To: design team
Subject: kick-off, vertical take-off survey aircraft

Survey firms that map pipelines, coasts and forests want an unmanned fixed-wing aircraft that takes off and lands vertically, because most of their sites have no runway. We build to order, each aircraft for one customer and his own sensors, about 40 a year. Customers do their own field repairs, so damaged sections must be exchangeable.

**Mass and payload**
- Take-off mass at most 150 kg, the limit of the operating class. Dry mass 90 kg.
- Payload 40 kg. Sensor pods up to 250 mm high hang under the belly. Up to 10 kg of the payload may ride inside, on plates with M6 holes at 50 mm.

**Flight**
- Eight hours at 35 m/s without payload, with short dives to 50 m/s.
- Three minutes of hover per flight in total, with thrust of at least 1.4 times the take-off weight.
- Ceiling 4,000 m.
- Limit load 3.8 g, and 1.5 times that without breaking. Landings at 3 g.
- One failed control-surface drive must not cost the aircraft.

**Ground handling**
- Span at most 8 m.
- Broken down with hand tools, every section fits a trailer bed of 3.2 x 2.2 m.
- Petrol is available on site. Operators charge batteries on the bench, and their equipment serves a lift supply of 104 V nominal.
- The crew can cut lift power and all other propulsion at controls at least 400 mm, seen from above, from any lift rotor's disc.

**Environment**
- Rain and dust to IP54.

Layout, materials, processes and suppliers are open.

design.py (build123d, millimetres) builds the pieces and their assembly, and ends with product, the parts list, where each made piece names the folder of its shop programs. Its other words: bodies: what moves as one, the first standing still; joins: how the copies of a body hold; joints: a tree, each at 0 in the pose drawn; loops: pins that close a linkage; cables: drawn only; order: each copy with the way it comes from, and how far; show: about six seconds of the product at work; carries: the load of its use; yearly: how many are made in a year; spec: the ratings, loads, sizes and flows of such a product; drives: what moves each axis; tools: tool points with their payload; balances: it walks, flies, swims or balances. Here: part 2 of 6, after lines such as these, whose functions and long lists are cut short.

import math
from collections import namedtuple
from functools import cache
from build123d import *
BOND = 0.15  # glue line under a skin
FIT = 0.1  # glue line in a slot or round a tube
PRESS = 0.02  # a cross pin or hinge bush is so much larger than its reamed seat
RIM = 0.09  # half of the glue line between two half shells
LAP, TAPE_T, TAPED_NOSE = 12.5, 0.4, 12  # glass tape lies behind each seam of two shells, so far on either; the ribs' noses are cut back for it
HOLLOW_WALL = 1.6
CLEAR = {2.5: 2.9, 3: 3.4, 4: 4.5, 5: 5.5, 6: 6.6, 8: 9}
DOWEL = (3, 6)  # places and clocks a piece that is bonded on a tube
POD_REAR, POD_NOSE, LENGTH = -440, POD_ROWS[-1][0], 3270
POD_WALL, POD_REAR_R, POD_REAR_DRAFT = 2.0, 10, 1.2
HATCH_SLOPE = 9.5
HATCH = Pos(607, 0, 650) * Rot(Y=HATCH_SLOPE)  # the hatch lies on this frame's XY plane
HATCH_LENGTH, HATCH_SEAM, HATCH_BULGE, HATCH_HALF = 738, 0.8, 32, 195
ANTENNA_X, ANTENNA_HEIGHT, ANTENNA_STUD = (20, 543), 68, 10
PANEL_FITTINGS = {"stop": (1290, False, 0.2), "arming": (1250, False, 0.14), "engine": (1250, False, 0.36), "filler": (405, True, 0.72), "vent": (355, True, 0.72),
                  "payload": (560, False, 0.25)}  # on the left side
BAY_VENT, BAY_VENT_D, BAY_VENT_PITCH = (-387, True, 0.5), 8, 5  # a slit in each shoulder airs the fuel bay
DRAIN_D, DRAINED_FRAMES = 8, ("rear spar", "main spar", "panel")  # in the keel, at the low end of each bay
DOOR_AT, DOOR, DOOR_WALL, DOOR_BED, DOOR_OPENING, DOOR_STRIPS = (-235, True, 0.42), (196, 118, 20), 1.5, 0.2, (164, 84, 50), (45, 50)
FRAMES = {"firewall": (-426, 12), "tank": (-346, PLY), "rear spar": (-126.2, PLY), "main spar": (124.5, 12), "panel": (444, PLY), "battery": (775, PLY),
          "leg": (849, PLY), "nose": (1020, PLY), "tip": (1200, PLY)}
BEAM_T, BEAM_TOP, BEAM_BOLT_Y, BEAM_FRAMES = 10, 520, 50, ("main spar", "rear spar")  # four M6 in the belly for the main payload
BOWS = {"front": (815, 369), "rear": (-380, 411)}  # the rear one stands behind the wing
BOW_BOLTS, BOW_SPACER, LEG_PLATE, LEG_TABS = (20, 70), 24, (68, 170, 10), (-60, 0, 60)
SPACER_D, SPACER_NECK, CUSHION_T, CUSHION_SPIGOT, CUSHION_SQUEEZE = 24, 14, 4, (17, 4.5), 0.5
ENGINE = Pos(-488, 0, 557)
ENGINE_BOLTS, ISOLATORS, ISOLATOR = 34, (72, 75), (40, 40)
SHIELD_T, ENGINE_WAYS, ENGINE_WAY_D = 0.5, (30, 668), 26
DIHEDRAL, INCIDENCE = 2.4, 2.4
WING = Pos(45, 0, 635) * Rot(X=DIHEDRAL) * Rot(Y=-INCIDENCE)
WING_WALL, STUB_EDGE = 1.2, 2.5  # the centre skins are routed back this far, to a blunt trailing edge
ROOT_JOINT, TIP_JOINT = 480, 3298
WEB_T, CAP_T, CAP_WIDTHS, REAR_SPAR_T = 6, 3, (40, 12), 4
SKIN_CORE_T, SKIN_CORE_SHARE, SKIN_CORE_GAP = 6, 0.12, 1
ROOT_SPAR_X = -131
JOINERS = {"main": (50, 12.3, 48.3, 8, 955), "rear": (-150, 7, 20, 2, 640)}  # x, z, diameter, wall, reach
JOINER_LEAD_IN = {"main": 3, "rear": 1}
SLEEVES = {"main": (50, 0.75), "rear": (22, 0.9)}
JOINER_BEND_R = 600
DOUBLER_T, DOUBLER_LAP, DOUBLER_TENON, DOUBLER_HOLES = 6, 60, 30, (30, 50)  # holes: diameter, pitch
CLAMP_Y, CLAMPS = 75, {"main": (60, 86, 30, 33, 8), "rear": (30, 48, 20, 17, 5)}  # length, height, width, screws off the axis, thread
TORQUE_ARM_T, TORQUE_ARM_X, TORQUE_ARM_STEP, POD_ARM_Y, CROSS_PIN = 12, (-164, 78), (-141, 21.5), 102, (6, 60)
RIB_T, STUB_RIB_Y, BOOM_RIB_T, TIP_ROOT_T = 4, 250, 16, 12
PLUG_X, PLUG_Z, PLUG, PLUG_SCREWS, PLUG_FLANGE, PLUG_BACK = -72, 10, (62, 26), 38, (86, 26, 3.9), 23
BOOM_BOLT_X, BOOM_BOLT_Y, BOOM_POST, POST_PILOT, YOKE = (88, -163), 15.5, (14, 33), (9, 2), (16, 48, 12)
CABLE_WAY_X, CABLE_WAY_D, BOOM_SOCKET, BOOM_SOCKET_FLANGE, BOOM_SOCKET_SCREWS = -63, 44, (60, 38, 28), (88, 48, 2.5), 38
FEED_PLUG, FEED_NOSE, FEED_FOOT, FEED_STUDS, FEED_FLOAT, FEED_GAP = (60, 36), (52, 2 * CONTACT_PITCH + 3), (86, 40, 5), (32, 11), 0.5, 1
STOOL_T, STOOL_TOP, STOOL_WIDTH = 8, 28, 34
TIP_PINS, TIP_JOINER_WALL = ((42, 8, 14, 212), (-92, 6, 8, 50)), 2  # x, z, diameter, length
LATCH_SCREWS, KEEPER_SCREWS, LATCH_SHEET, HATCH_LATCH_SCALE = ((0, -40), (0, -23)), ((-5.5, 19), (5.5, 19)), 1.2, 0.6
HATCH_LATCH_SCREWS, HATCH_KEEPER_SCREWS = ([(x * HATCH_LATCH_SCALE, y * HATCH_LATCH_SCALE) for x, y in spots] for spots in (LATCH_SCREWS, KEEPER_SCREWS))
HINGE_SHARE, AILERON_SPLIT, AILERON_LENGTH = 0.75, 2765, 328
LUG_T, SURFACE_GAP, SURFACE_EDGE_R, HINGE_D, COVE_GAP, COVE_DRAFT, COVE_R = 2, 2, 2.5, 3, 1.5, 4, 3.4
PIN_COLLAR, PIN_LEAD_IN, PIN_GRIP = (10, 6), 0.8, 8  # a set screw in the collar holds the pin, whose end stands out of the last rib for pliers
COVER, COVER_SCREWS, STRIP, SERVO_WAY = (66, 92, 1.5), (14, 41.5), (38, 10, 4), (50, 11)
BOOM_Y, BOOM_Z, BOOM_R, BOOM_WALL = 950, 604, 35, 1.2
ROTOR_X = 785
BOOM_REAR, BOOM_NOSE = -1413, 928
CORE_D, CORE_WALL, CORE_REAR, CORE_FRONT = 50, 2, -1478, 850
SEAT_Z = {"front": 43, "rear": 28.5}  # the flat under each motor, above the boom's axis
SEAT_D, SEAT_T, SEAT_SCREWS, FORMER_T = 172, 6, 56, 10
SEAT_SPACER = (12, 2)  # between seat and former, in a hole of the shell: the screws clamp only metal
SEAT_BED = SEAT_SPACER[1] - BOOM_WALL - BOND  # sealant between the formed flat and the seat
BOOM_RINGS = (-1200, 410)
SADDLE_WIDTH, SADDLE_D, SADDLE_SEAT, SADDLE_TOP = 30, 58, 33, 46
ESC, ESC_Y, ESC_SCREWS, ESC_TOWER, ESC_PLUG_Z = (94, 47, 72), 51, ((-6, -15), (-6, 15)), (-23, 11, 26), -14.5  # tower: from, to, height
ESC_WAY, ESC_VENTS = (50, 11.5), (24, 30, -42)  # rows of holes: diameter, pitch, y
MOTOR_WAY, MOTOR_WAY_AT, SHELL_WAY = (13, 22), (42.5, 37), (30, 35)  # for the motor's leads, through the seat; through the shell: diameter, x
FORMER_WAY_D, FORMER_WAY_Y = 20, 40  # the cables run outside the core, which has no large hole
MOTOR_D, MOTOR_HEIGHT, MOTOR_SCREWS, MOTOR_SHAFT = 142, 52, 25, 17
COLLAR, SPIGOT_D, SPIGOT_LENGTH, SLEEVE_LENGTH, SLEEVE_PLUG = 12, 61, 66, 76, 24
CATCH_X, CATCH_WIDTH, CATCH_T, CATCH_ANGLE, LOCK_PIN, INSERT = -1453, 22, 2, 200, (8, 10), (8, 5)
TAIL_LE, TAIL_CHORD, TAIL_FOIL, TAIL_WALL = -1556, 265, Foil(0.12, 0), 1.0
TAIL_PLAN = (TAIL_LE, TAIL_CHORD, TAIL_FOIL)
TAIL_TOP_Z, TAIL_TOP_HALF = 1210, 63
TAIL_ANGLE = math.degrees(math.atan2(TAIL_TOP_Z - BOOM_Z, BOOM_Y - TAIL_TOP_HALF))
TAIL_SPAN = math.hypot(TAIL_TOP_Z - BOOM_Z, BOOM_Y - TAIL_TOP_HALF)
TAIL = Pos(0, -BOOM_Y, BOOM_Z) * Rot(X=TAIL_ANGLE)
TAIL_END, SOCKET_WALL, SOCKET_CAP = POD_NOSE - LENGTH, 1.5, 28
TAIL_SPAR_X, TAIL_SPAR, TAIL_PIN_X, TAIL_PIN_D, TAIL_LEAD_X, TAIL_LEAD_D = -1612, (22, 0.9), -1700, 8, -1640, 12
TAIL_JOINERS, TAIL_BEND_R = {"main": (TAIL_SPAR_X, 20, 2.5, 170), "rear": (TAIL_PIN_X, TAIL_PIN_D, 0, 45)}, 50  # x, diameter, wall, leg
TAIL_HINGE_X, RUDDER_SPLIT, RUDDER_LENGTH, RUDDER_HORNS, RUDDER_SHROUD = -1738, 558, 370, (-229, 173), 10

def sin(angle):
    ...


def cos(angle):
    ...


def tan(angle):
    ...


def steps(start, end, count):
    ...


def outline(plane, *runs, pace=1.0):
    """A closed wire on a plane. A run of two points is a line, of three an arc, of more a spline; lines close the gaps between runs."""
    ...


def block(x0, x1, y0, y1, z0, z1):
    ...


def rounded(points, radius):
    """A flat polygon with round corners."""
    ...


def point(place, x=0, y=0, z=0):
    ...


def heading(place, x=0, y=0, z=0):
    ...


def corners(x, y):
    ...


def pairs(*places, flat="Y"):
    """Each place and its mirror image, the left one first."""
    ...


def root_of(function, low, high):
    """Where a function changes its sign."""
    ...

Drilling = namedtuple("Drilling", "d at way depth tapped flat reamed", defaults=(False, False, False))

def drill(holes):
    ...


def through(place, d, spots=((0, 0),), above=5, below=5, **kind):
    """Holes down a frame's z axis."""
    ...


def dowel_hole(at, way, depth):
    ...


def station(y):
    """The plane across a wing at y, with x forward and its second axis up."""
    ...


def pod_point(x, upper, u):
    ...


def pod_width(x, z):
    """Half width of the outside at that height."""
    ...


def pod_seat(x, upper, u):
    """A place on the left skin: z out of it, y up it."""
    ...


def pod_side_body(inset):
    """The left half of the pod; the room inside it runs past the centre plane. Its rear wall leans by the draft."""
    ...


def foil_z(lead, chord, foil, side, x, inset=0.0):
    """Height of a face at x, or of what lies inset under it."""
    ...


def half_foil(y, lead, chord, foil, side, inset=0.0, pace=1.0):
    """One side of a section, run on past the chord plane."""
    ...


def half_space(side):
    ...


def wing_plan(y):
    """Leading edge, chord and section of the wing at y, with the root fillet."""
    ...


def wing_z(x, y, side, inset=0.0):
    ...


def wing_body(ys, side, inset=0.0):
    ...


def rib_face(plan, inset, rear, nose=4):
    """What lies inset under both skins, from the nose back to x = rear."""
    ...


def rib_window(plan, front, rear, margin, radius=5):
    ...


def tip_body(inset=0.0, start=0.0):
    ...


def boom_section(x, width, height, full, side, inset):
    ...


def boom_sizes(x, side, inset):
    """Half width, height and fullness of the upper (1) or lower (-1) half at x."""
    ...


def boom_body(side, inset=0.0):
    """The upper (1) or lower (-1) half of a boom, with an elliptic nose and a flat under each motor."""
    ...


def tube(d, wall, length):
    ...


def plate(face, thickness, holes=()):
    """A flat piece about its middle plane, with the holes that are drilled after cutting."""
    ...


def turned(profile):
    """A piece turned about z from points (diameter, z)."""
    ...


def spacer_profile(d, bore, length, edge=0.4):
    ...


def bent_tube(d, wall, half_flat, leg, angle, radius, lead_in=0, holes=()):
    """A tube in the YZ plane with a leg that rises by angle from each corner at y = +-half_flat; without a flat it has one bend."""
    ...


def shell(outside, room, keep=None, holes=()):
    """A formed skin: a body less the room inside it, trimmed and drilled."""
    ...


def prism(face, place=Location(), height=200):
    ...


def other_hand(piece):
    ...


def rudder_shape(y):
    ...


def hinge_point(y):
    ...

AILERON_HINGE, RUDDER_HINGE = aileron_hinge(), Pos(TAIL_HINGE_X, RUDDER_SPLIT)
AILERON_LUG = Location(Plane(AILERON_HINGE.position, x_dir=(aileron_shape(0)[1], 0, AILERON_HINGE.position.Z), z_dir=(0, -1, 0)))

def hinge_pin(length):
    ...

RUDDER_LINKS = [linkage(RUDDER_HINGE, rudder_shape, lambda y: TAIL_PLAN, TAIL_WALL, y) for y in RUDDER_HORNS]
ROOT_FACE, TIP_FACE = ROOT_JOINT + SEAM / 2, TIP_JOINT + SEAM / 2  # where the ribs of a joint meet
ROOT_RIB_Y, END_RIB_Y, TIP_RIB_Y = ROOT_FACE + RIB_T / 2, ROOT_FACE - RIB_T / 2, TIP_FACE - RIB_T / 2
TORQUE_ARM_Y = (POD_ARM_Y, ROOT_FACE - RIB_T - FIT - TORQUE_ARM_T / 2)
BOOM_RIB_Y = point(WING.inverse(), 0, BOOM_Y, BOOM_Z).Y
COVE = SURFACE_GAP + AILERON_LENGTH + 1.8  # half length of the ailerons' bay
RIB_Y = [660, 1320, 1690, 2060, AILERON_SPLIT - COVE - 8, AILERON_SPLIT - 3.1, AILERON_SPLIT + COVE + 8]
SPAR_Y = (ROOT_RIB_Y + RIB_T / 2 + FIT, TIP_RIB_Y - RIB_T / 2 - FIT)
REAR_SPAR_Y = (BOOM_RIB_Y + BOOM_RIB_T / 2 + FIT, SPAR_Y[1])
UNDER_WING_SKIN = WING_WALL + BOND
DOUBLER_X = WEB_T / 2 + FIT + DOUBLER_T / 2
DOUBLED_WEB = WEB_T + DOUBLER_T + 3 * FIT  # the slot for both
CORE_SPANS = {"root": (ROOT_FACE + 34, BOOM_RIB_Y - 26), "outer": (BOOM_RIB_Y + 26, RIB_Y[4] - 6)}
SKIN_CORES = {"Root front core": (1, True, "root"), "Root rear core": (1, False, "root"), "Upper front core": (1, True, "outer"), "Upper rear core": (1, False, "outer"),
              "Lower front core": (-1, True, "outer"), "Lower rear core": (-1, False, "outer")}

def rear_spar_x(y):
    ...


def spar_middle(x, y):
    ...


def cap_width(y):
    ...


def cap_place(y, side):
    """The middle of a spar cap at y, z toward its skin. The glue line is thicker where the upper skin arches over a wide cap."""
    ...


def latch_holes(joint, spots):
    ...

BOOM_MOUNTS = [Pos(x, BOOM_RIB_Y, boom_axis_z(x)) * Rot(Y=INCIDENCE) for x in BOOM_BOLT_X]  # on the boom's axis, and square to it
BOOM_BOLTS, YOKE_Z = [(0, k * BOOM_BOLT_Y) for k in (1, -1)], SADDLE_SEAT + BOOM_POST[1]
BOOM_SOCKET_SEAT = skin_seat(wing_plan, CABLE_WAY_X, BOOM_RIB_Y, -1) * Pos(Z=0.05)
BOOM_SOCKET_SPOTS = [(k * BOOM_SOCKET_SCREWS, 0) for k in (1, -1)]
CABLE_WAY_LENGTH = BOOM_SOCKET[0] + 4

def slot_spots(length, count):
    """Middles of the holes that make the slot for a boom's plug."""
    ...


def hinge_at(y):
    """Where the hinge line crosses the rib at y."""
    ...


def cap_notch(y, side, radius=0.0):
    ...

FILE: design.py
def core_edges(name, y):
    """x of a skin core's front and rear edge at y."""
    _, ahead, span = SKIN_CORES[name]
    (lead, chord, _), cap = wing_plan(y), cap_width(y) / 2 + SKIN_CORE_GAP
    spar = ROOT_SPAR_X if span == "root" else rear_spar_x(y)
    return (lead - SKIN_CORE_SHARE * chord, cap) if ahead else (-cap, spar + REAR_SPAR_T / 2 + SKIN_CORE_GAP)


def core_sizes(name):
    """A core's place in the wing, the radius of its outer face, its length, and the angle that it spans at each end."""
    side, _, span = SKIN_CORES[name]
    ends = [[Vector(x, y, wing_z(x, y, side, UNDER_WING_SKIN)) for x in steps(*core_edges(name, y), 2)] for y in CORE_SPANS[span]]
    chords, along = [front - rear for front, _, rear in ends], ends[1][1] - ends[0][1]
    out = ((chords[0] + chords[1]).cross(along) * side).normalized()
    radius = round(sum(chord.length ** 2 for chord in chords) / sum(8 * (crown - (front + rear) / 2).dot(out) for front, crown, rear in ends), -1)
    return Location(Plane(ends[0][1], x_dir=along.cross(out), z_dir=out)), radius, round(along.length), [math.degrees(round(chord.length) / radius) for chord in chords]


def skin_core(name):
    """A tapered strip, curved across its width; z = 0 is the crown of its outer face."""
    _, radius, length, angles = core_sizes(name)

    def arc(r, angle):
        return [(r * sin(a), r * cos(a) - radius) for a in steps(-angle / 2, angle / 2, 2)]

    with BuildPart() as core:
        loft([Face(outline(station(y), arc(radius, angle), arc(radius - SKIN_CORE_T, -angle))) for y, angle in zip((0, length), angles)], ruled=True)
    return core.part


def make_root_front_core():
    return skin_core("Root front core")


def make_root_rear_core():
    return skin_core("Root rear core")


def make_upper_front_core():
    return skin_core("Upper front core")


def make_upper_rear_core():
    return skin_core("Upper rear core")


def make_lower_front_core():
    return skin_core("Lower front core")


def make_lower_rear_core():
    return skin_core("Lower rear core")


def core_notches(y):
    notches = []
    for name, (side, _, span) in SKIN_CORES.items():
        first, last = CORE_SPANS[span]
        if first < y < last:
            place, radius, _, (wide, narrow) = core_sizes(name)
            half, floor = (wide + (narrow - wide) * (y - first) / (last - first)) / 2 + math.degrees(1.2 * SKIN_CORE_GAP / radius), radius - SKIN_CORE_T - BOND
            notches.append(Face(outline(Plane.XY, *([((p := point(place, r * sin(a), y - first, r * cos(a) - radius)).X, p.Z) for a in (-k * half, 0, k * half)]
                                                    for r, k in ((floor, 1), (floor + 20, -1))))))
    return notches


def wing_rib(number):
    """A plywood rib, slotted from below onto both spars."""
    y = RIB_Y[number - 1]
    plan, short, notches = wing_plan(y), number == 6, core_notches(y)
    rear = rear_spar_x(y) + REAR_SPAR_T / 2 + 0.15 if short else plan[0] - 0.92 * plan[1]
    margin, spar_x = 9 + SKIN_CORE_T * bool(notches), ROOT_SPAR_X if number == 1 else rear_spar_x(y)
    with BuildSketch() as face:
        add(rib_face(plan, UNDER_WING_SKIN, rear, TAPED_NOSE))
        add([cap_notch(y, side) for side in (1, -1)] + notches, mode=Mode.SUBTRACT)
        with Locations((-WEB_T / 2 - FIT, spar_middle(0, y) + FIT)):
            Rectangle(DOUBLED_WEB if number == 1 else WEB_T + 2 * FIT, 60, align=(Align.MIN, Align.MAX), mode=Mode.SUBTRACT)
        if number == 1:
            for name, (d, _) in SLEEVES.items():
                with Locations(JOINERS[name][:2]):
                    Circle(d / 2 + FIT, mode=Mode.SUBTRACT)
            add([rib_window(plan, -28, -118, margin), rib_window(plan, plan[0] - 44, 90, margin)], mode=Mode.SUBTRACT)
        elif notches:
            add([rib_window(plan, -22, spar_x + 32, margin), rib_window(plan, plan[0] - 50, 24, margin)], mode=Mode.SUBTRACT)
        else:
            add(rib_window(plan, -22, spar_x + (30 if short else 14), margin), mode=Mode.SUBTRACT)
            add(rib_window(plan, plan[0] - 26, 60 if number == 7 else 24, margin), mode=Mode.SUBTRACT)
        if not short:
            with Locations((spar_x, spar_middle(spar_x, y) + FIT)):
                Rectangle(REAR_SPAR_T + 0.3, 60, align=(Align.CENTER, Align.MAX), mode=Mode.SUBTRACT)
        if number in (5, 7):
            with Locations(hinge_at(y)):
                Circle(HINGE_D / 2 + FIT, mode=Mode.SUBTRACT)
        if number == 7:
            with Locations(TIP_PINS[0][:2]):
                Circle(TIP_PINS[0][2] / 2 + FIT, mode=Mode.SUBTRACT)
    return plate(face.sketch, RIB_T)


def make_wing_rib_1():
    return wing_rib(1)


def make_wing_rib_2():
    return wing_rib(2)


def make_wing_rib_3():
    return wing_rib(3)


def make_wing_rib_4():
    return wing_rib(4)


def make_wing_rib_5():
    return wing_rib(5)


def make_wing_rib_6():
    return wing_rib(6)


def make_wing_rib_7():
    return wing_rib(7)


def joint_rib(y, bores, *slots):
    """An aluminium rib at the wing joint, with a window for the flange of its connector, which comes out from outside."""
    plan = wing_plan(y)
    with BuildSketch() as face:
        add(rib_face(plan, UNDER_WING_SKIN, plan[0] - 0.92 * plan[1]))
        for name, d in bores.items():
            with Locations(JOINERS[name][:2]):
                Circle(d / 2 + FIT, mode=Mode.SUBTRACT)
        with Locations((PLUG_X, PLUG_Z)):
            RectangleRounded(PLUG_FLANGE[0] + 0.6, PLUG_FLANGE[1] + 0.6, 4, mode=Mode.SUBTRACT)
        add([rib_window(plan, plan[0] - 26, 92, 9), rib_window(plan, -172, -215, 7, 3), *slots], mode=Mode.SUBTRACT)
    return plate(face.sketch, RIB_T)


def make_root_rib():
    mortise = Pos(DOUBLER_X, spar_middle(0, ROOT_RIB_Y)) * Rectangle(DOUBLER_T + 2 * FIT, DOUBLER_TENON + 2 * FIT)
    return joint_rib(ROOT_RIB_Y, {name: size[0] for name, size in SLEEVES.items()}, mortise)


def make_centre_end_rib():
    return joint_rib(END_RIB_Y, {name: size[2] for name, size in JOINERS.items()})


def plug_window():
    return Pos(PLUG_X, PLUG_Z) * RectangleRounded(PLUG[0] + 0.6, PLUG[1] + 0.6, 4, mode=Mode.PRIVATE)


def plug_holes(thickness):
    return through(Location(), 3, [(PLUG_X + k * PLUG_SCREWS, PLUG_Z) for k in (-1, 1)], thickness / 2, thickness / 2, tapped=True)


def make_plug_frame():
    """It is bonded behind the root rib's window, and carries the wing's plug."""
    with BuildSketch() as face:
        with Locations((PLUG_X, PLUG_Z + 1)):
            RectangleRounded(PLUG_FLANGE[0] + 12, PLUG_FLANGE[1] + 14, 6)
        add(plug_window(), mode=Mode.SUBTRACT)
    return plate(face.sketch, RIB_T, plug_holes(RIB_T))


TORQUE_ARM_HOLES = [Drilling(CROSS_PIN[0] - PRESS, (TORQUE_ARM_X[1], JOINERS["main"][1], 0), (-1, 0, 0), CROSS_PIN[1] + 2, reamed=True), *plug_holes(TORQUE_ARM_T)]


def make_torque_arm():
    """At 230 N m its glue ring bears 5 MPa, and the cross pin can take all of it. The outer ones carry the wing's sockets."""
    plan = wing_plan(END_RIB_Y)
    with BuildSketch() as face:
        add(rib_face(plan, UNDER_WING_SKIN, TORQUE_ARM_X[0]))
        with Locations((TORQUE_ARM_X[1], 0)):
            Rectangle(200, 200, align=(Align.MIN, Align.CENTER), mode=Mode.SUBTRACT)
        with Locations(TORQUE_ARM_STEP):
            RectangleRounded(60, 30, 3, align=(Align.MAX, Align.MIN), mode=Mode.SUBTRACT)
        for x, z, d, *_ in JOINERS.values():
            with Locations((x, z)):
                Circle(d / 2 + FIT, mode=Mode.SUBTRACT)
        add([plug_window(), rib_window(plan, 6, -22, 11)], mode=Mode.SUBTRACT)
    return plate(face.sketch, TORQUE_ARM_T, TORQUE_ARM_HOLES)


def make_centre_rib():
    plan = wing_plan(STUB_RIB_Y + RIB_T / 2)
    with BuildSketch() as face:
        add(rib_face(plan, UNDER_WING_SKIN + 0.03, plan[0] - 0.92 * plan[1]))
        for x, z, d, *_ in JOINERS.values():
            with Locations((x, z)):
                Circle(d / 2 + FIT, mode=Mode.SUBTRACT)
        add([rib_window(plan, plan[0] - 30, 92, 10), rib_window(plan, 8, -122, 10)], mode=Mode.SUBTRACT)
    return plate(face.sketch, RIB_T)


TIP_RIB_HOLES = through(Location(), 3.2, [hinge_at(TIP_RIB_Y)], RIB_T / 2, RIB_T / 2)


def tip_joint_face(plan, inset, rear):
    with BuildSketch() as face:
        add(rib_face(plan, inset, rear))
        for x, z, d, _ in TIP_PINS:
            with Locations((x, z)):
                Circle(d / 2 + FIT, mode=Mode.SUBTRACT)
        add(rib_window(plan, -14, -56, 10), mode=Mode.SUBTRACT)
    return face.sketch


def make_tip_rib():
    return plate(tip_joint_face(wing_plan(TIP_RIB_Y), UNDER_WING_SKIN, -150), RIB_T, TIP_RIB_HOLES)


BOOM_RIB_HOLES = through(Location(station(BOOM_RIB_Y)).inverse() * BOOM_SOCKET_SEAT, 3, BOOM_SOCKET_SPOTS, -1, 12, tapped=True)


def boom_rib_face():
    y, plan = BOOM_RIB_Y, wing_plan(BOOM_RIB_Y)
    with BuildSketch() as face:
        add(rib_face(plan, UNDER_WING_SKIN + 0.03, -205, TAPED_NOSE))
        add([cap_notch(y, side, 2.6) for side in (1, -1)], mode=Mode.SUBTRACT)
        with Locations((-WEB_T / 2 - FIT, spar_middle(0, y) + 2.6)):
            RectangleRounded(DOUBLED_WEB, 40, 2.6, align=(Align.MIN, Align.MAX), mode=Mode.SUBTRACT)
        with Locations(JOINERS["main"][:2]):
            Circle(SLEEVES["main"][0] / 2 + FIT, mode=Mode.SUBTRACT)
        with Locations([((p := point(mount, z=YOKE_Z + YOKE[2] / 2)).X, p.Z) for mount in BOOM_MOUNTS]):
            RectangleRounded(YOKE[0] + 2 * (FIT + 2.6), YOKE[2] + 2 * FIT, 2.6, rotation=-INCIDENCE, mode=Mode.SUBTRACT)
        with Locations((CABLE_WAY_X, -4)):
            RectangleRounded(CABLE_WAY_LENGTH + 1, 44, 6, mode=Mode.SUBTRACT)
        add([rib_window(plan, plan[0] - 20, 112, 8), rib_window(plan, -109, -124, 10)], mode=Mode.SUBTRACT)
    return face.sketch


def make_boom_rib():
    return plate(boom_rib_face(), BOOM_RIB_T, BOOM_RIB_HOLES)


YOKE_HOLES = (through(Pos(Z=-YOKE[2] / 2) * Rot(X=180), POST_PILOT[0], BOOM_BOLTS, 0, POST_PILOT[1], flat=True)
              + through(Location(), CLEAR[6], BOOM_BOLTS, YOKE[2] / 2, YOKE[2] / 2))


def make_boom_yoke():
    """The recesses for the posts end in the drill's point."""
    with BuildPart() as yoke:
        with BuildSketch():
            RectangleRounded(*YOKE[:2], 3)
        extrude(amount=YOKE[2] / 2, both=True)
        drill(YOKE_HOLES)
        with Locations([(x, y, POST_PILOT[1] - YOKE[2] / 2) for x, y in BOOM_BOLTS]):
            Cone(POST_PILOT[0] / 2, 0, POST_PILOT[0] / 2 * tan(31), align=(Align.CENTER, Align.CENTER, Align.MIN), mode=Mode.SUBTRACT)
    return yoke.part


def web_face(last, x, slots):
    """What stands between the caps at x, from the root rib to y = last, slotted from above for ribs (y, thickness)."""
    with BuildSketch() as face:
        Polygon(*[(y, point(cap_place(y, side), x, 0, -CAP_T / 2 - 0.2).Z) for y, side in ((SPAR_Y[0], -1), (last, -1), (last, 1), (SPAR_Y[0], 1))], align=None)
        for y, thickness in slots:
            with Locations((y, spar_middle(0, y) - FIT)):
                Rectangle(thickness + 2 * FIT, 60, align=(Align.CENTER, Align.MIN), mode=Mode.SUBTRACT)
    return face.sketch


WEB_SLOTS = [(BOOM_RIB_Y, BOOM_RIB_T)] + [(y, RIB_T) for y in RIB_Y]


def make_spar_web():
    return plate(web_face(SPAR_Y[1], 0, WEB_SLOTS), WEB_T)


def make_web_doubler():
    """It carries the joiner's couple, 3.8 kN at 3.8 g, from the root rib to the boom rib."""
    d, pitch = DOUBLER_HOLES
    with BuildSketch() as face:
        add(web_face(BOOM_RIB_Y + DOUBLER_LAP, DOUBLER_X, WEB_SLOTS[:2]))
        with Locations((ROOT_RIB_Y - RIB_T / 2, spar_middle(0, ROOT_RIB_Y))):
            Rectangle(2 * RIB_T, DOUBLER_TENON, align=(Align.MIN, Align.CENTER))
        with Locations([(y, spar_middle(0, y)) for y in (RIB_Y[0] + k * pitch for k in range(-2, 6) if k)]):
            Circle(d / 2, mode=Mode.SUBTRACT)
    return plate(face.sketch, DOUBLER_T)


def make_spar_cap():
    length = SPAR_Y[1] - SPAR_Y[0] - 0.2
    with BuildSketch() as face:
        Polygon(*[(k * width / 2, y * length / 2) for k, width, y in ((-1, CAP_WIDTHS[0], -1), (1, CAP_WIDTHS[0], -1), (1, CAP_WIDTHS[1], 1), (-1, CAP_WIDTHS[1], 1))], align=None)
    return plate(face.sketch, CAP_T)


REAR_SPAR_SWEEP = math.degrees(math.atan2(rear_spar_x(REAR_SPAR_Y[1]) - rear_spar_x(REAR_SPAR_Y[0]), REAR_SPAR_Y[1] - REAR_SPAR_Y[0]))
REAR_SPAR = Pos(rear_spar_x(REAR_SPAR_Y[0]), REAR_SPAR_Y[0]) * Rot(Z=-REAR_SPAR_SWEEP) * Location(Plane.YZ)


def make_rear_spar():
    def along(y):
        return (y - REAR_SPAR_Y[0]) / cos(REAR_SPAR_SWEEP)

    first, last = REAR_SPAR_Y[0] + 0.05, REAR_SPAR_Y[1] - 0.05
    lug = point(REAR_SPAR.inverse() * AILERON_LUG, x=rear_spar_x(AILERON_SPLIT) - hinge_point(AILERON_SPLIT).X)
    with BuildSketch() as face:
        Polygon(*[(along(y), wing_z(rear_spar_x(y) - REAR_SPAR_T / 2, y, side, WING_WALL + 0.15)) for y, side in ((first, -1), (last, -1), (last, 1), (first, 1))], align=None)
        for y in RIB_Y[1:5] + RIB_Y[6:]:
            with Locations((along(y), spar_middle(rear_spar_x(y), y) - FIT)):
                Rectangle(RIB_T + 0.3, 60, align=(Align.CENTER, Align.MIN), mode=Mode.SUBTRACT)
        with Locations((lug.X, lug.Y)):
            Circle(3.9, mode=Mode.SUBTRACT)
    return plate(face.sketch, REAR_SPAR_T)


def make_root_spar():
    """It closes the wing's box from the root rib to the boom rib."""
    first, last = SPAR_Y[0], BOOM_RIB_Y - BOOM_RIB_T / 2 - FIT
    with BuildSketch() as face:
        Polygon(*[(y, wing_z(ROOT_SPAR_X - REAR_SPAR_T / 2, y, side, UNDER_WING_SKIN)) for y, side in ((first, -1), (last, -1), (last, 1), (first, 1))], align=None)
        with Locations((RIB_Y[0], spar_middle(ROOT_SPAR_X, RIB_Y[0]) - FIT)):
            Rectangle(RIB_T + 2 * FIT, 60, align=(Align.CENTER, Align.MIN), mode=Mode.SUBTRACT)
    return plate(face.sketch, REAR_SPAR_T)


SLEEVE_START = ROOT_FACE + 0.5
SLEEVE_LENGTHS = {"main": 475, "rear": 182}
AILERON_PIN_START = -COVE - 11
AILERON_PIN = round(TIP_FACE + PIN_GRIP - AILERON_SPLIT - AILERON_PIN_START)


def make_main_sleeve():
    return tube(*SLEEVES["main"], SLEEVE_LENGTHS["main"])


def make_rear_sleeve():
    return tube(*SLEEVES["rear"], SLEEVE_LENGTHS["rear"])


def make_aileron_pin():
    return hinge_pin(AILERON_PIN)


# z = 0 is the lower shoulder
POST_END = [(POST_PILOT[0] - 0.65, -POST_PILOT[1] + 0.2), (POST_PILOT[0] - 0.05, -POST_PILOT[1] + 0.5), (POST_PILOT[0] - 0.05, 0), (BOOM_POST[0], 0)]
BOOM_POST_PROFILE = [(CLEAR[6], POST_END[0][1]), *POST_END, *((d, BOOM_POST[1] - z) for d, z in POST_END[::-1]), (CLEAR[6], BOOM_POST[1] - POST_END[0][1])]


def make_boom_post():
    return turned(BOOM_POST_PROFILE)


# ---- Tips

TIP_STOCK = 5  # moulded on at the root, and milled off to open it
TIP_ROOT_Y = TIP_FACE + TIP_ROOT_T / 2
TIP_HOLES = latch_holes("tip", KEEPER_SCREWS)


@cache
def make_left_tip():
    return shell(tip_body(), tip_body(HOLLOW_WALL, -TIP_STOCK), holes=TIP_HOLES)


def make_right_tip():
    return other_hand(make_left_tip())


# For the end of the aileron's pin, and for the tip's own pin
TIP_ROOT_HOLES = [h for d, spot in ((5, hinge_at(TIP_FACE + PIN_GRIP / 2)), (TIP_PINS[1][2] + 2 * FIT, TIP_PINS[1][:2])) for h in through(Location(), d, [spot], TIP_ROOT_T / 2, TIP_ROOT_T / 2)]


def make_tip_root_rib():
    return plate(tip_joint_face(wing_plan(TIP_JOINT + TIP_ROOT_T), HOLLOW_WALL + BOND, -150), TIP_ROOT_T, TIP_ROOT_HOLES)


def make_tip_joiner():
    return tube(TIP_PINS[0][2], TIP_JOINER_WALL, TIP_PINS[0][3])


# ---- Centre wing

def stub_body(side, inset=0.0):
    return wing_body(steps(90, ROOT_JOINT + 60, 15), side, inset)


def stub_plan(side):
    """What is left of a centre skin outside the pod, seen from above."""
    lead, chord, _ = wing_plan(203)

    def clear_of_pod(x):
        def gap(y):
            spots = [point(WING, x, y, z) for z in steps(wing_z(x, y, side, WING_WALL) if x < lead - 4 else 0, wing_z(x, y, side), 3)]
            return min(p.Y - pod_width(p.X, p.Z) for p in spots) - 1.2

        return root_of(gap, 100, 230)

    edge = [(x, clear_of_pod(x)) for x in (lead + 1 - (chord + 26) * (1 - cos(a)) / 2 for a in steps(9, 170, 18))]
    rear = [(wing_plan(y)[0] - wing_plan(y)[1] + STUB_EDGE, y) for y in steps(120, ROOT_JOINT + 30, 13)]
    outside = Face(outline(Plane.XY, edge, [(-340, edge[-1][1])], [(-340, ROOT_JOINT)], [(300, ROOT_JOINT)], [(300, edge[0][1])]))
    return (outside & Face(outline(Plane.XY, rear, [(320, rear[-1][1])], [(320, rear[0][1])]))).face()


def stub_holes(side):
    return latch_holes("root", LATCH_SCREWS) if side > 0 else []


def stub_skin(side):
    return shell(stub_body(side), stub_body(side, WING_WALL), prism(stub_plan(side)) & half_space(side), stub_holes(side))


@cache
def make_left_centre_upper_skin():
    return stub_skin(1)


@cache
def make_left_centre_lower_skin():
    return stub_skin(-1)


def make_right_centre_upper_skin():
    return other_hand(make_left_centre_upper_skin())


def make_right_centre_lower_skin():
    return other_hand(make_left_centre_lower_skin())


def joiner_corner(name):
    """Where the two legs of a joiner meet on the centre plane, and their length."""
    x, z, *_, reach = JOINERS[name]
    y = root_of(lambda y: point(WING, x, y, z).Y, -20, 20)
    return point(WING, x, y, z), reach - y


CROSS_PINS = pairs(*(WING * Pos(TORQUE_ARM_X[1] - 0.5, y, JOINERS["main"][1]) * Rot(Y=-90) for y in TORQUE_ARM_Y))
JOINER_HOLES = [Drilling(CROSS_PIN[0], pin.position - joiner_corner("main")[0], heading(pin, z=1), CROSS_PIN[1], reamed=True) for pin in CROSS_PINS]


def joiner(name):
    return bent_tube(*JOINERS[name][2:4], 0, joiner_corner(name)[1], DIHEDRAL, JOINER_BEND_R, JOINER_LEAD_IN[name], JOINER_HOLES if name == "main" else ())


def make_main_joiner():
    return joiner("main")


def make_rear_joiner():
    return joiner("rear")


def clamp_holes(name):
    length, _, _, off, thread = CLAMPS[name]
    return [Drilling(thread, (length / 2, k * off, 0), (-1, 0, 0), 2.5 * thread, True) for k in (1, -1)]


def clamp_face(name):
    with BuildSketch() as face:
        RectangleRounded(*CLAMPS[name][:2], 4)
        Circle(JOINERS[name][2] / 2 + FIT, mode=Mode.SUBTRACT)
    return face.sketch


def make_main_spar_block():
    return plate(clamp_face("main"), CLAMPS["main"][2], clamp_holes("main"))


def make_rear_spar_block():
    return plate(clamp_face("rear"), CLAMPS["rear"][2], clamp_holes("rear"))


def clamp_place(name):
    """A left spar block, with its x toward the frame that it is screwed to."""
    return Pos(joiner_corner(name)[0]) * Rot(X=DIHEDRAL) * Location(station(CLAMP_Y)) * Rot(Y=0 if name == "main" else 180)


# ================================================================ Booms

MOTOR_X = {"front": ROTOR_X, "rear": -ROTOR_X}
BOOM = Pos(0, BOOM_Y, BOOM_Z)
SADDLES = [WING * mount for mount in BOOM_MOUNTS]
FEED = WING * BOOM_SOCKET_SEAT * Pos(Z=BOOM_SOCKET_FLANGE[2])  # the face of the socket under the left wing
CABLE_DROP_X = FEED.position.X
FEED_MOUNT = Pos(CABLE_DROP_X, BOOM_Y, BOOM_Z) * Rot(X=DIHEDRAL)  # on the boom's axis, under that socket
STOOLS = [FEED_MOUNT * Pos(k * FEED_STUDS[0]) for k in (1, -1)]
CLOCKING_Z = {"spigot": 25, "sleeve": COLLAR + SLEEVE_LENGTH + SLEEVE_PLUG / 2}  # the couplings' dowels, aft of the boom's shells


def boom_holes(side):
    way = [(k * ESC_WAY[1], side * ESC_Y) for k in range(-2, 3)]
    if side < 0:
        vents = [(k * ESC_VENTS[1], -ESC_VENTS[2]) for k in (-1, 0, 1)]
        return [h for x in MOTOR_X.values() for d, spots in ((ESC_WAY[0], way), (ESC_VENTS[0], vents)) for h in through(Pos(x) * Rot(X=180), d, spots, 40, -16, flat=True)]
    seats = [Pos(MOTOR_X[end], 0, z) for end, z in SEAT_Z.items()]
    cuts = ((SEAT_SPACER[0] + 1, corners(SEAT_SCREWS, SEAT_SCREWS)), (ESC_WAY[0], way))
    return ([h for seat in seats for d, spots in (*cuts, (SHELL_WAY[0], [(math.copysign(SHELL_WAY[1], seat.position.X), MOTOR_WAY_AT[1])])) for h in through(seat, d, spots, flat=True)]
            + [h for saddle in SADDLES for h in through(Pos(saddle.position.X), BOOM_POST[0] + 6, BOOM_BOLTS, 55, -28, flat=True)]
            + through(Pos(CABLE_DROP_X), CABLE_WAY_D, slot_spots(FEED_FOOT[0], 5), 55, -28, flat=True))


def make_boom_upper_shell():
    return shell(boom_body(1), boom_body(1, BOOM_WALL), half_space(1), boom_holes(1))


def make_boom_lower_shell():
    return shell(boom_body(-1), boom_body(-1, BOOM_WALL), half_space(-1), boom_holes(-1))


CORE = Pos(CORE_REAR) * Location(Plane.YZ)  # the tube's own z runs along the boom, its y upward
FORMER_X = [x + k * SEAT_SCREWS for x, ks in ((ROTOR_X, (-1, 1)), (-ROTOR_X, (1, -1))) for k in ks]


def core_hole(d, x, angle, **kind):
    """Through the near wall, at an angle from the left toward the top."""
    out = Vector(cos(angle), sin(angle))
    return Drilling(d, out * CORE_D / 2 + (0, 0, x - CORE_REAR), -out, 5, **kind)


# Dowel holes for formers, saddles and stools (left or right boom) and spigot; the tail's lead; lock pin and coupling screw
CORE_HOLES = ([core_hole(DOWEL[0], x, angle, reamed=True)
               for x, angle in [(x, -90) for x in FORMER_X] + [(saddle.position.X, a) for saddle in SADDLES + STOOLS for a in (DIHEDRAL, 180 - DIHEDRAL)] + [(BOOM_REAR - FIT - CLOCKING_Z["spigot"], 0)]]
              + [core_hole(TAIL_LEAD_D, -ROTOR_X, 180, flat=True), core_hole(LOCK_PIN[0] + 1, CATCH_X, 90), core_hole(6, CATCH_X, -90)])


def make_boom_core():
    with BuildPart() as core:
        add(tube(CORE_D, CORE_WALL, CORE_FRONT - CORE_REAR))
        drill(CORE_HOLES)
    return core.part


def boom_ring(x):
    def halves(inset):
        return [Face(Plane.YZ.to_local_coords(boom_section(0, *boom_sizes(x, side, inset), side, 0))) for side in (1, -1)]

    with BuildSketch() as face:
        add(halves(BOOM_WALL + BOND))
        Rectangle(4 * BOOM_R, 2 * LAP + 1, mode=Mode.SUBTRACT)  # a rebate for each seam's tape
        add(halves(BOOM_WALL + BOND + TAPE_T + FIT))
        Circle(CORE_D / 2 + FIT, mode=Mode.SUBTRACT)
        if x > 0:
            with Locations((0, CORE_D / 2 + 1)):
                RectangleRounded(28, 16, 4, mode=Mode.SUBTRACT)  # for the cables
    return plate(face.sketch, RIB_T)


def make_rear_boom_ring():
    return boom_ring(BOOM_RINGS[0])


def make_front_boom_ring():
    return boom_ring(BOOM_RINGS[1])


def former_top(end):
    return SEAT_Z[end] - BOOM_WALL - BOND


FORMER_KEEL = CORE_D / 2 + 4


def former_way_z(end):
    return SEAT_Z[end] + SEAT_BED + ESC_PLUG_Z


def former_holes(end):
    return [Drilling(5, (k * SEAT_SCREWS, former_top(end), 0), (0, -1, 0), 12, True) for k in (1, -1)] + [dowel_hole((0, -FORMER_KEEL, 0), (0, 1, 0), 5)]


def former_face(end):
    top, half = former_top(end), SEAT_SCREWS + 6.5
    with BuildSketch() as face:
        add(rounded([(half, top), (-half, top), (-half, -7), (-14, -FORMER_KEEL), (14, -FORMER_KEEL), (half, -7)], 3))
        Circle(CORE_D / 2 + FIT, mode=Mode.SUBTRACT)
        with Locations([(k * FORMER_WAY_Y, former_way_z(end)) for k in (1, -1)]):
            Circle(FORMER_WAY_D / 2, mode=Mode.SUBTRACT)
    return face.sketch


def make_front_motor_former():
    return plate(former_face("front"), FORMER_T, former_holes("front"))


def make_rear_motor_former():
    return plate(former_face("rear"), FORMER_T, former_holes("rear"))


SEAT_SINK = 13.6  # ISO 10642 M6
SEAT_HOLES = through(Pos(Y=ESC_Y), 4, corners(*ESC_SCREWS[0]), SEAT_T, 0, tapped=True)  # front and rear controllers face opposite ways


def motor_seat_face():
    with BuildSketch() as face:
        Circle(SEAT_D / 2)
        with Locations(corners(SEAT_SCREWS, SEAT_SCREWS)):
            Circle(CLEAR[5] / 2, mode=Mode.SUBTRACT)
        with Locations(corners(MOTOR_SCREWS, MOTOR_SCREWS)):
            Circle(CLEAR[6] / 2, mode=Mode.SUBTRACT)
        with PolarLocations(50, 3, start_angle=180, angular_range=270):
            RectangleRounded(30, 34, 9, mode=Mode.SUBTRACT)
        with Locations([(k * MOTOR_WAY_AT[0], MOTOR_WAY_AT[1]) for k in (1, -1)]):
            RectangleRounded(*MOTOR_WAY, 6, mode=Mode.SUBTRACT)
        Circle(18, mode=Mode.SUBTRACT)
    return face.sketch


def make_motor_seat():
    """z = 0 is the underside, which takes the heads of the motor's screws. Seat, motor and controller are wired on the bench, and lift out as one."""
    with BuildPart() as seat:
        extrude(motor_seat_face(), SEAT_T)
        with Locations(corners(MOTOR_SCREWS, MOTOR_SCREWS)):
            Cone(SEAT_SINK / 2, 3, SEAT_SINK / 2 - 3, align=(Align.CENTER, Align.CENTER, Align.MIN), mode=Mode.SUBTRACT)
        drill(SEAT_HOLES)
    return seat.part


def make_seat_spacer():
    with BuildSketch() as face:
        Circle(SEAT_SPACER[0] / 2)
        Circle(CLEAR[5] / 2, mode=Mode.SUBTRACT)
    return plate(face.sketch, SEAT_SPACER[1])


STOOL_HOLES = [Drilling(3, (k * FEED_STUDS[1], STOOL_TOP, 0), (0, -1, 0), 7, True) for k in (1, -1)] + [dowel_hole((SADDLE_D / 2, 0, 0), (-1, 0, 0), 5)]

def make_plug_stool():
    with BuildSketch() as face:
        Circle(SADDLE_D / 2)
        Rectangle(STOOL_WIDTH, STOOL_TOP, align=(Align.CENTER, Align.MIN))
        with Locations((0, STOOL_TOP)):
            Rectangle(STOOL_WIDTH, STOOL_TOP, align=(Align.CENTER, Align.MIN), mode=Mode.SUBTRACT)
        Circle(CORE_D / 2 + FIT, mode=Mode.SUBTRACT)
    return plate(face.sketch, STOOL_T, STOOL_HOLES)


SADDLE_FACE = Location(Plane.YZ).inverse() * Pos(Z=SADDLE_SEAT)  # in the saddle's own frame
SADDLE_HOLES = (through(SADDLE_FACE, POST_PILOT[0], BOOM_BOLTS, 0, POST_PILOT[1], flat=True) + through(SADDLE_FACE, 6, BOOM_BOLTS, -POST_PILOT[1], 18, tapped=True)
                + [dowel_hole((SADDLE_D / 2, 0, 0), (-1, 0, 0), 5)])


def saddle_face():
    with BuildSketch() as face:
        Circle(SADDLE_D / 2)
        Rectangle(SADDLE_TOP, SADDLE_SEAT, align=(Align.CENTER, Align.MIN))
        fillet(face.vertices().filter_by(lambda v: 10 < v.Y < SADDLE_SEAT - 1), 8)
        Circle(CORE_D / 2 + FIT, mode=Mode.SUBTRACT)
    return face.sketch


def make_boom_saddle():
    return plate(saddle_face(), SADDLE_WIDTH, SADDLE_HOLES)


# ---- Tail couplings: their own z runs aft from the end of the boom's shells

COUPLING = Pos(BOOM_REAR - FIT) * Location(Plane((0, 0, 0), x_dir=(0, 0, 1), z_dir=(-1, 0, 0)))
CATCH_Z = BOOM_REAR - FIT - CATCH_X
SHELL_BORE, SOCKET_BORE = 2 * (BOOM_R - BOOM_WALL - 2 * FIT), 2 * (BOOM_R - SOCKET_WALL - FIT)
SPIGOT_END, SLEEVE_END = COLLAR + SPIGOT_LENGTH, COLLAR + SLEEVE_LENGTH
SPIGOT_PROFILE = [(CORE_D + 2 * FIT, -8), (SHELL_BORE - 1, -8), (SHELL_BORE, -7.5), (SHELL_BORE, 0), (2 * BOOM_R, 0), (2 * BOOM_R, COLLAR), (SPIGOT_D - 0.1, COLLAR),
                  (SPIGOT_D - 0.1, SPIGOT_END - 8), (SPIGOT_D - 4.1, SPIGOT_END), (CORE_D + 2 * FIT, SPIGOT_END)]
GROOVE = (2 * (BOOM_R - CATCH_T), CATCH_Z - CATCH_WIDTH / 2 - 0.3, CATCH_Z + CATCH_WIDTH / 2 + 0.3)
SLEEVE_PROFILE = [(SPIGOT_D + 1.6, COLLAR), (2 * BOOM_R, COLLAR), (2 * BOOM_R, GROOVE[1]), (GROOVE[0], GROOVE[1]), (GROOVE[0], GROOVE[2]), (2 * BOOM_R, GROOVE[2]),
                  (2 * BOOM_R, SLEEVE_END), (SOCKET_BORE, SLEEVE_END), (SOCKET_BORE, SLEEVE_END + SLEEVE_PLUG - 0.5), (SOCKET_BORE - 1, SLEEVE_END + SLEEVE_PLUG),
                  (SPIGOT_D, SLEEVE_END + SLEEVE_PLUG), (SPIGOT_D, COLLAR + 0.8)]
SPIGOT_HOLES = [Drilling(LOCK_PIN[0], (SPIGOT_D / 2, 0, CATCH_Z), (-1, 0, 0), 7, reamed=True), Drilling(INSERT[0], (-SPIGOT_D / 2, 0, CATCH_Z), (1, 0, 0), 7, True),
                dowel_hole((0, SPIGOT_D / 2, CLOCKING_Z["spigot"]), (0, -1, 0), 7)]
SLEEVE_HOLES = [Drilling(LOCK_PIN[0], (BOOM_R, 0, CATCH_Z), (-1, 0, 0), 9, reamed=True), Drilling(CLEAR[5], (-BOOM_R, 0, CATCH_Z), (1, 0, 0), 9),
                *(dowel_hole((BOOM_R * sin(TAIL_ANGLE), k * BOOM_R * cos(TAIL_ANGLE), CLOCKING_Z["sleeve"]), (-sin(TAIL_ANGLE), -k * cos(TAIL_ANGLE), 0), 7) for k in (1, -1))]
CATCH_HOLES = [Drilling(CLEAR[5], (BOOM_R, 0, CATCH_Z), (-1, 0, 0), 9)]
LOCK_PIN_PROFILE = [(0, 0), (LOCK_PIN[0] - 1.7, 0), (LOCK_PIN[0] - 0.1, 0.8), (LOCK_PIN[0] - 0.1, LOCK_PIN[1]), (0, LOCK_PIN[1])]
LOCK_PIN_HOLES = through(Location(), 5, above=LOCK_PIN[1], below=0, tapped=True)


def make_coupling_spigot():
    with BuildPart() as spigot:
        add(turned(SPIGOT_PROFILE))
        drill(SPIGOT_HOLES)
    return spigot.part


def make_coupling_sleeve():
    with BuildPart() as sleeve:
        add(turned(SLEEVE_PROFILE))
        drill(SLEEVE_HOLES)
    return sleeve.part


def make_coupling_catch():
    with BuildPart() as catch:
        with BuildSketch(Plane.XZ.rotated((0, 0, -CATCH_ANGLE / 2))):
            with Locations((BOOM_R - CATCH_T / 2, CATCH_Z)):
                Rectangle(CATCH_T, CATCH_WIDTH)
        revolve(axis=Axis.Z, revolution_arc=CATCH_ANGLE)
        drill(CATCH_HOLES)
    return catch.part


def make_lock_pin():
    with BuildPart() as pin:
        add(turned(LOCK_PIN_PROFILE))
        drill(LOCK_PIN_HOLES)
    return pin.part


# ================================================================ Tail

SOCKET_FRONT, SOCKET_REAR = BOOM_REAR - FIT - SLEEVE_END - FIT, TAIL_END + SOCKET_CAP
SOCKET = Pos(SOCKET_REAR) * Location(Plane.YZ)  # in the tail's frame: the tube's own z runs forward, its x up the panel
SOCKET_HOLES = [Drilling(d, (BOOM_R, 0, x - SOCKET_REAR), (-1, 0, 0), 8, flat=True)
                for d, x in ((22.5, TAIL_SPAR_X), (TAIL_PIN_D + FIT, TAIL_PIN_X), (TAIL_LEAD_D, TAIL_LEAD_X))]
SOCKET_HOLES += [dowel_hole((BOOM_R, 0, COUPLING.position.X - CLOCKING_Z["sleeve"] - SOCKET_REAR), (-1, 0, 0), 4)]
UNDER_TAIL_SKIN = TAIL_WALL + BOND
RUDDER_BAY = SURFACE_GAP + RUDDER_LENGTH + 1.5
TAIL_RIB_Y = [BOOM_R + 5, RUDDER_SPLIT - RUDDER_BAY - RIB_T / 2, RUDDER_SPLIT + RUDDER_BAY + RIB_T / 2, TAIL_SPAN - 24]
TAIL_SPAR_Y = (-31, TAIL_SPAN - 19)
TAIL_WEB_X = TAIL_HINGE_X + rudder_shape(0)[0] + COVE_GAP + REAR_SPAR_T / 2
RUDDER_PIN_START = -RUDDER_BAY - RIB_T - 1
RUDDER_PIN = round(TAIL_RIB_Y[3] + RIB_T / 2 + PIN_GRIP - RUDDER_SPLIT - RUDDER_PIN_START)
RUDDER_COLLAR = RUDDER_HINGE * Pos(Y=RUDDER_BAY + RIB_T + FIT + PIN_COLLAR[1] / 2)
TAIL_TOP = Pos(Z=TAIL_TOP_Z)


def make_tail_socket():
    with BuildPart() as socket:
        add(tube(2 * BOOM_R, SOCKET_WALL, SOCKET_FRONT - SOCKET_REAR))
        drill(SOCKET_HOLES)
    return socket.part


CAP_PLUG, CAP_BORE, CAP_HOLLOW, CAP_R = 10, 50, 26, 26


def make_socket_cap():
    """z runs aft from the end of the socket."""
    with BuildPart() as cap:
        with BuildSketch(Plane.XZ) as profile:
            Polygon((CAP_BORE / 2, -CAP_PLUG), (SOCKET_BORE / 2, -CAP_PLUG), (SOCKET_BORE / 2, 0), (BOOM_R, 0), (BOOM_R, SOCKET_CAP), (0, SOCKET_CAP),
                    (0, CAP_HOLLOW - CAP_PLUG), (CAP_BORE / 2, CAP_HOLLOW - CAP_PLUG), align=None)
            fillet(profile.vertices().sort_by_distance((BOOM_R, SOCKET_CAP, 0))[0], CAP_R)
        revolve(axis=Axis.Z)
    return cap.part


SPAR_SEAT_LENGTH = 30
SPAR_SEAT_PROFILE = spacer_profile(SOCKET_BORE, 50, SPAR_SEAT_LENGTH)
SPAR_SEAT_BORE = 7 / 8 * IN  # a stock reamer, for the glue line round the spar
SPAR_SEAT_HOLES = [Drilling(SPAR_SEAT_BORE, (BOOM_R, 0, SPAR_SEAT_LENGTH / 2), (-1, 0, 0), 2 * BOOM_R, flat=True, reamed=True)]


def make_spar_seat():
    with BuildPart() as seat:
        add(turned(SPAR_SEAT_PROFILE))
        drill(SPAR_SEAT_HOLES)
    return seat.part


def tail_body(first, last, side, inset=0.0):
    return Solid.make_loft([half_foil(y, *TAIL_PLAN, side, inset, 30 / (last - first)) for y in (first, last)], ruled=True)


def tail_room(side, top=False):
    return tail_body(-100, 100, side, TAIL_WALL) if top else tail_body(0, TAIL_SPAN + 30, side, TAIL_WALL)


TAIL_EDGE_X = [TAIL_LE + 1 - (TAIL_CHORD + 2) * u * (0.3 + 0.7 * u) for u in steps(0, 1, 12)]


def mitre(side):
    """Points (x, how far the skin runs past the corner of the chord planes) at the top of the tail."""
    return [(x, foil_z(*TAIL_PLAN, side, x, TAIL_WALL * (side > 0 and x < TAIL_LE - 2)) * tan(TAIL_ANGLE / 2) - 0.55) for x in TAIL_EDGE_X]


def tail_plan(side):
    """A tail skin seen from outside: it follows the socket and the mitre, and leaves the ruddervators' bay and the servos' windows open."""
    root = [(x, math.sqrt((BOOM_R + 0.3) ** 2 - max(foil_z(*TAIL_PLAN, 1, x) - 1.5, 0) ** 2)) for x in TAIL_EDGE_X]
    front, back = TAIL_LE + 20, TAIL_LE - TAIL_CHORD - 20
    top = [(x, TAIL_SPAN + past) for x, past in mitre(side)][::-1]
    with BuildSketch() as plan:
        add(Face(outline(Plane.XY, root, [(back, root[-1][1])], [(back, top[0][1])], top, [(front, top[-1][1])], [(front, root[0][1])])))
        with Locations((TAIL_HINGE_X + RUDDER_SHROUD, RUDDER_SPLIT)):
            RectangleRounded(200, 2 * RUDDER_BAY, 3.2, align=(Align.MAX, Align.CENTER), mode=Mode.SUBTRACT)
        if side < 0:
            with Locations([(link.cover.position.X, link.cover.position.Y) for link in RUDDER_LINKS]):
                RectangleRounded(48, 58, 4, mode=Mode.SUBTRACT)
    return plan.sketch.face()


def tail_holes(side):
    covers = [h for link in RUDDER_LINKS for h in through(link.cover * Rot(X=180), CLEAR[3], corners(*COVER_SCREWS))]
    return covers + through(RUDDER_COLLAR * Rot(X=180), CLEAR[3], above=16, below=-7) if side < 0 else []


def tail_skin(side):
    return shell(tail_body(20, TAIL_SPAN + 15, side), tail_room(side), prism(tail_plan(side)) & half_space(side), tail_holes(side))


@cache
def make_right_outer_tail_skin():
    return tail_skin(1)


@cache
def make_right_inner_tail_skin():
    return tail_skin(-1)


def make_left_outer_tail_skin():
    return other_hand(make_right_outer_tail_skin())


def make_left_inner_tail_skin():
    return other_hand(make_right_inner_tail_skin())


def top_plan(side):
    left = [(x, TAIL_TOP_HALF + past) for x, past in mitre(side)]
    right = [(x, -y) for x, y in left[::-1]]
    front, back = TAIL_LE + 20, TAIL_LE - TAIL_CHORD - 20
    return Face(outline(Plane.XY, left, [(back, left[-1][1])], [(back, right[0][1])], right, [(front, right[-1][1])], [(front, left[0][1])]))


# The ruddervators' pins come out through these
TOP_HOLES = [h for place in pairs(TAIL_TOP.inverse() * TAIL * Pos(TAIL_HINGE_X, TAIL_SPAN) * Rot(X=-90)) for h in through(place, 5, above=30, below=-10, flat=True)]


def make_top_upper_skin():
    return shell(tail_body(-85, 85, 1), tail_room(1, True), prism(top_plan(1)) & half_space(1), TOP_HOLES)


def make_top_lower_skin():
    return shell(tail_body(-85, 85, -1), tail_room(-1, True), prism(top_plan(-1)) & half_space(-1))


def tail_rib_face(rear):
    with BuildSketch() as face:
        add(rib_face(TAIL_PLAN, UNDER_TAIL_SKIN, rear, TAPED_NOSE))
        with Locations((TAIL_SPAR_X, 0)):
            Circle(TAIL_SPAR[0] / 2 + FIT, mode=Mode.SUBTRACT)
        add(rib_window(TAIL_PLAN, TAIL_LEAD_X + 9, -1686, 7, 4), mode=Mode.SUBTRACT)
    return face.sketch


def make_tail_rib():
    with BuildSketch() as face:
        add(tail_rib_face(TAIL_LE - TAIL_CHORD + 22))
        for x, d in ((TAIL_PIN_X, TAIL_PIN_D), (TAIL_HINGE_X, HINGE_D)):
            with Locations((x, 0)):
                Circle(d / 2 + FIT, mode=Mode.SUBTRACT)
    return plate(face.sketch, RIB_T)


def make_tail_nose_rib():
    return plate(tail_rib_face(TAIL_WEB_X + REAR_SPAR_T / 2 + FIT), RIB_T)


def make_top_rib():
    """Notched from below onto both joiners."""
    with BuildSketch() as face:
        add(rib_face(TAIL_PLAN, UNDER_TAIL_SKIN, TAIL_LE - TAIL_CHORD + 22))
        for x, d, *_ in TAIL_JOINERS.values():
            with Locations((x, -15)):
                SlotCenterToCenter(30, d + 2 * FIT, rotation=90, mode=Mode.SUBTRACT)
    return plate(face.sketch, RIB_T)


def make_tail_web():
    with BuildSketch() as face:
        Rectangle(2 * (RUDDER_BAY - FIT), 2 * foil_z(*TAIL_PLAN, 1, TAIL_WEB_X - REAR_SPAR_T / 2, TAIL_WALL + 0.15))
        Circle(3.9, mode=Mode.SUBTRACT)
    return plate(face.sketch, REAR_SPAR_T)


def make_tail_spar():
    return tube(*TAIL_SPAR, TAIL_SPAR_Y[1] - TAIL_SPAR_Y[0])


def tail_joiner(name):
    _, d, wall, leg = TAIL_JOINERS[name]
    return bent_tube(d, wall, TAIL_TOP_HALF, leg, -TAIL_ANGLE, TAIL_BEND_R)


def make_tail_joiner():
    return tail_joiner("main")


def make_tail_rear_joiner():
    return tail_joiner("rear")


def make_ruddervator_pin():
    return hinge_pin(RUDDER_PIN)


# ================================================================ Pod

def hatch_box(x0, x1, z0, z1):
    return HATCH * block(x0, x1, -300, 300, z0, z1)


FITTINGS = {name: pod_seat(*spot) * Pos(Z=0.06) for name, spot in PANEL_FITTINGS.items()}
ANTENNAS = [Pos(x, 0, pod_point(x, True, 0).Y + 0.08) * Rot(Y=math.degrees(math.atan2(pod_point(x - 15, True, 0).Y - pod_point(x + 15, True, 0).Y, 30))) for x in ANTENNA_X]
ISOLATOR_SPOTS = [(y, ENGINE.position.Z + z) for y, z in corners(*ISOLATORS)]
BEAM_X = {name: sum(FRAMES[name]) + FIT + BEAM_T / 2 for name in BEAM_FRAMES}
BEAM_BOLTS = [Vector(x, BEAM_BOLT_Y, pod_point(x, False, root_of(lambda u: pod_point(x, False, u).X - BEAM_BOLT_Y, 0, 1)).Y) for x in BEAM_X.values()]
ENGINE_WAY_SPOTS = [(k * ENGINE_WAYS[0], ENGINE_WAYS[1]) for k in (1, -1)]
HATCH_LATCH_X = 617
DRAINS = [Drilling(DRAIN_D, (x, 0, pod_point(x, False, 1).Y - 2), (0, 0, 1), 8, flat=True) for x in (FRAMES[name][0] - DRAIN_D / 2 - 1 for name in DRAINED_FRAMES)]
DOOR_PLACE = pod_seat(*DOOR_AT)


def door_seat(x, y):
    """The place on the skin under a point of the door's plane."""
    def seat(u):
        return pod_seat(point(DOOR_PLACE, x, y).X, True, u)

    return seat(root_of(lambda u: point(DOOR_PLACE.inverse(), *seat(u).position).Y - y, 0.05, 0.95))


DOOR_SEATS = [door_seat(*spot) for spot in corners(*DOOR_STRIPS)]
STRIP_SPOTS = [(k * COVER_SCREWS[0], 0) for k in (-1, 1)]
DOOR_SCREW_HOLES = [h for seat in DOOR_SEATS for h in through(seat, CLEAR[3], STRIP_SPOTS)]


def door_opening():
    """A chain of holes, since the pod's side is too long for the router"""
    length, width, d = DOOR_OPENING
    a, b = (length - d) / 2, (width - d) / 2
    return through(DOOR_PLACE, d, [(x, y) for y in (b, -b) for x in steps(-a, a, 8)] + [(a, 0), (-a, 0)], below=20, flat=True)


def seam_seat(up):
    """On the left seam of the hatch, with y toward the keeper, tangent to the skin that far above the seam."""
    def seat(z):
        return pod_seat(HATCH_LATCH_X, True, root_of(lambda u: pod_point(HATCH_LATCH_X, True, u).Y - z, 0, 1))

    seam = point(HATCH, (HATCH_LATCH_X - HATCH.position.X) / cos(HATCH_SLOPE)).Z
    return seat(seam + up * heading(seat(seam), y=1).Z) * Pos(0, -up, 0.13)


HATCH_LATCH, HATCH_LATCH_KEEPER = seam_seat(-18), seam_seat(10)


def pod_side_holes(hand):
    """As for the left side; the right one has the same, mirrored, without the panel fittings."""
    wing = [Drilling(d, point(WING, x, 235, z), heading(WING, y=-1), 110, flat=True)
            for d, x, z in ((50, *JOINERS["main"][:2]), (22, *JOINERS["rear"][:2]), (40, PLUG_X, PLUG_Z + 2))]
    rear = [Drilling(d, (POD_REAR - 2, y, z), (1, 0, 0), 10, flat=True) for d, y, z in [(44, *spot) for spot in ISOLATOR_SPOTS if spot[0] > 0] + [(ENGINE_WAY_D, *ENGINE_WAYS)]]
    rear += [Drilling(UNIT_POST[0] + 4, (POD_REAR - 2, hand * y, z), (1, 0, 0), 10, flat=True) for y, z in unit_spots("firewall") if hand * y > 0]
    legs = [Drilling(SPACER_D + 2, (x + k * BOW_BOLTS[0], BOW_BOLTS[1], top), (0, 0, 1), 20, flat=True) for x, top in BOWS.values() for k in (1, -1)]
    payload = [Drilling(CLEAR[6], at - (0, 0, 2), (0, 0, 1), 6) for at in BEAM_BOLTS]
    fittings = [h for seat in FITTINGS.values() for h in through(seat, 16.5, flat=True)] + DOOR_SCREW_HOLES + door_opening() if hand > 0 else []
    vent = through(pod_seat(*BAY_VENT), BAY_VENT_D, [(k * BAY_VENT_PITCH, 0) for k in (-1, 1, 0)], flat=True)
    return wing + rear + legs + payload + fittings + DRAINS + vent + through(HATCH_LATCH, CLEAR[2.5], HATCH_LATCH_SCREWS, below=7) + through(ANTENNAS[0], 11, flat=True)


def pod_side(hand):
    return shell(pod_side_body(0), pod_side_body(POD_WALL), hatch_box(-1500, HATCH_LENGTH + HATCH_SEAM, -600, 0) & block(-600, 1500, RIM, 300, 0, 900), pod_side_holes(hand))


def make_left_pod_side():
    return pod_side(1)
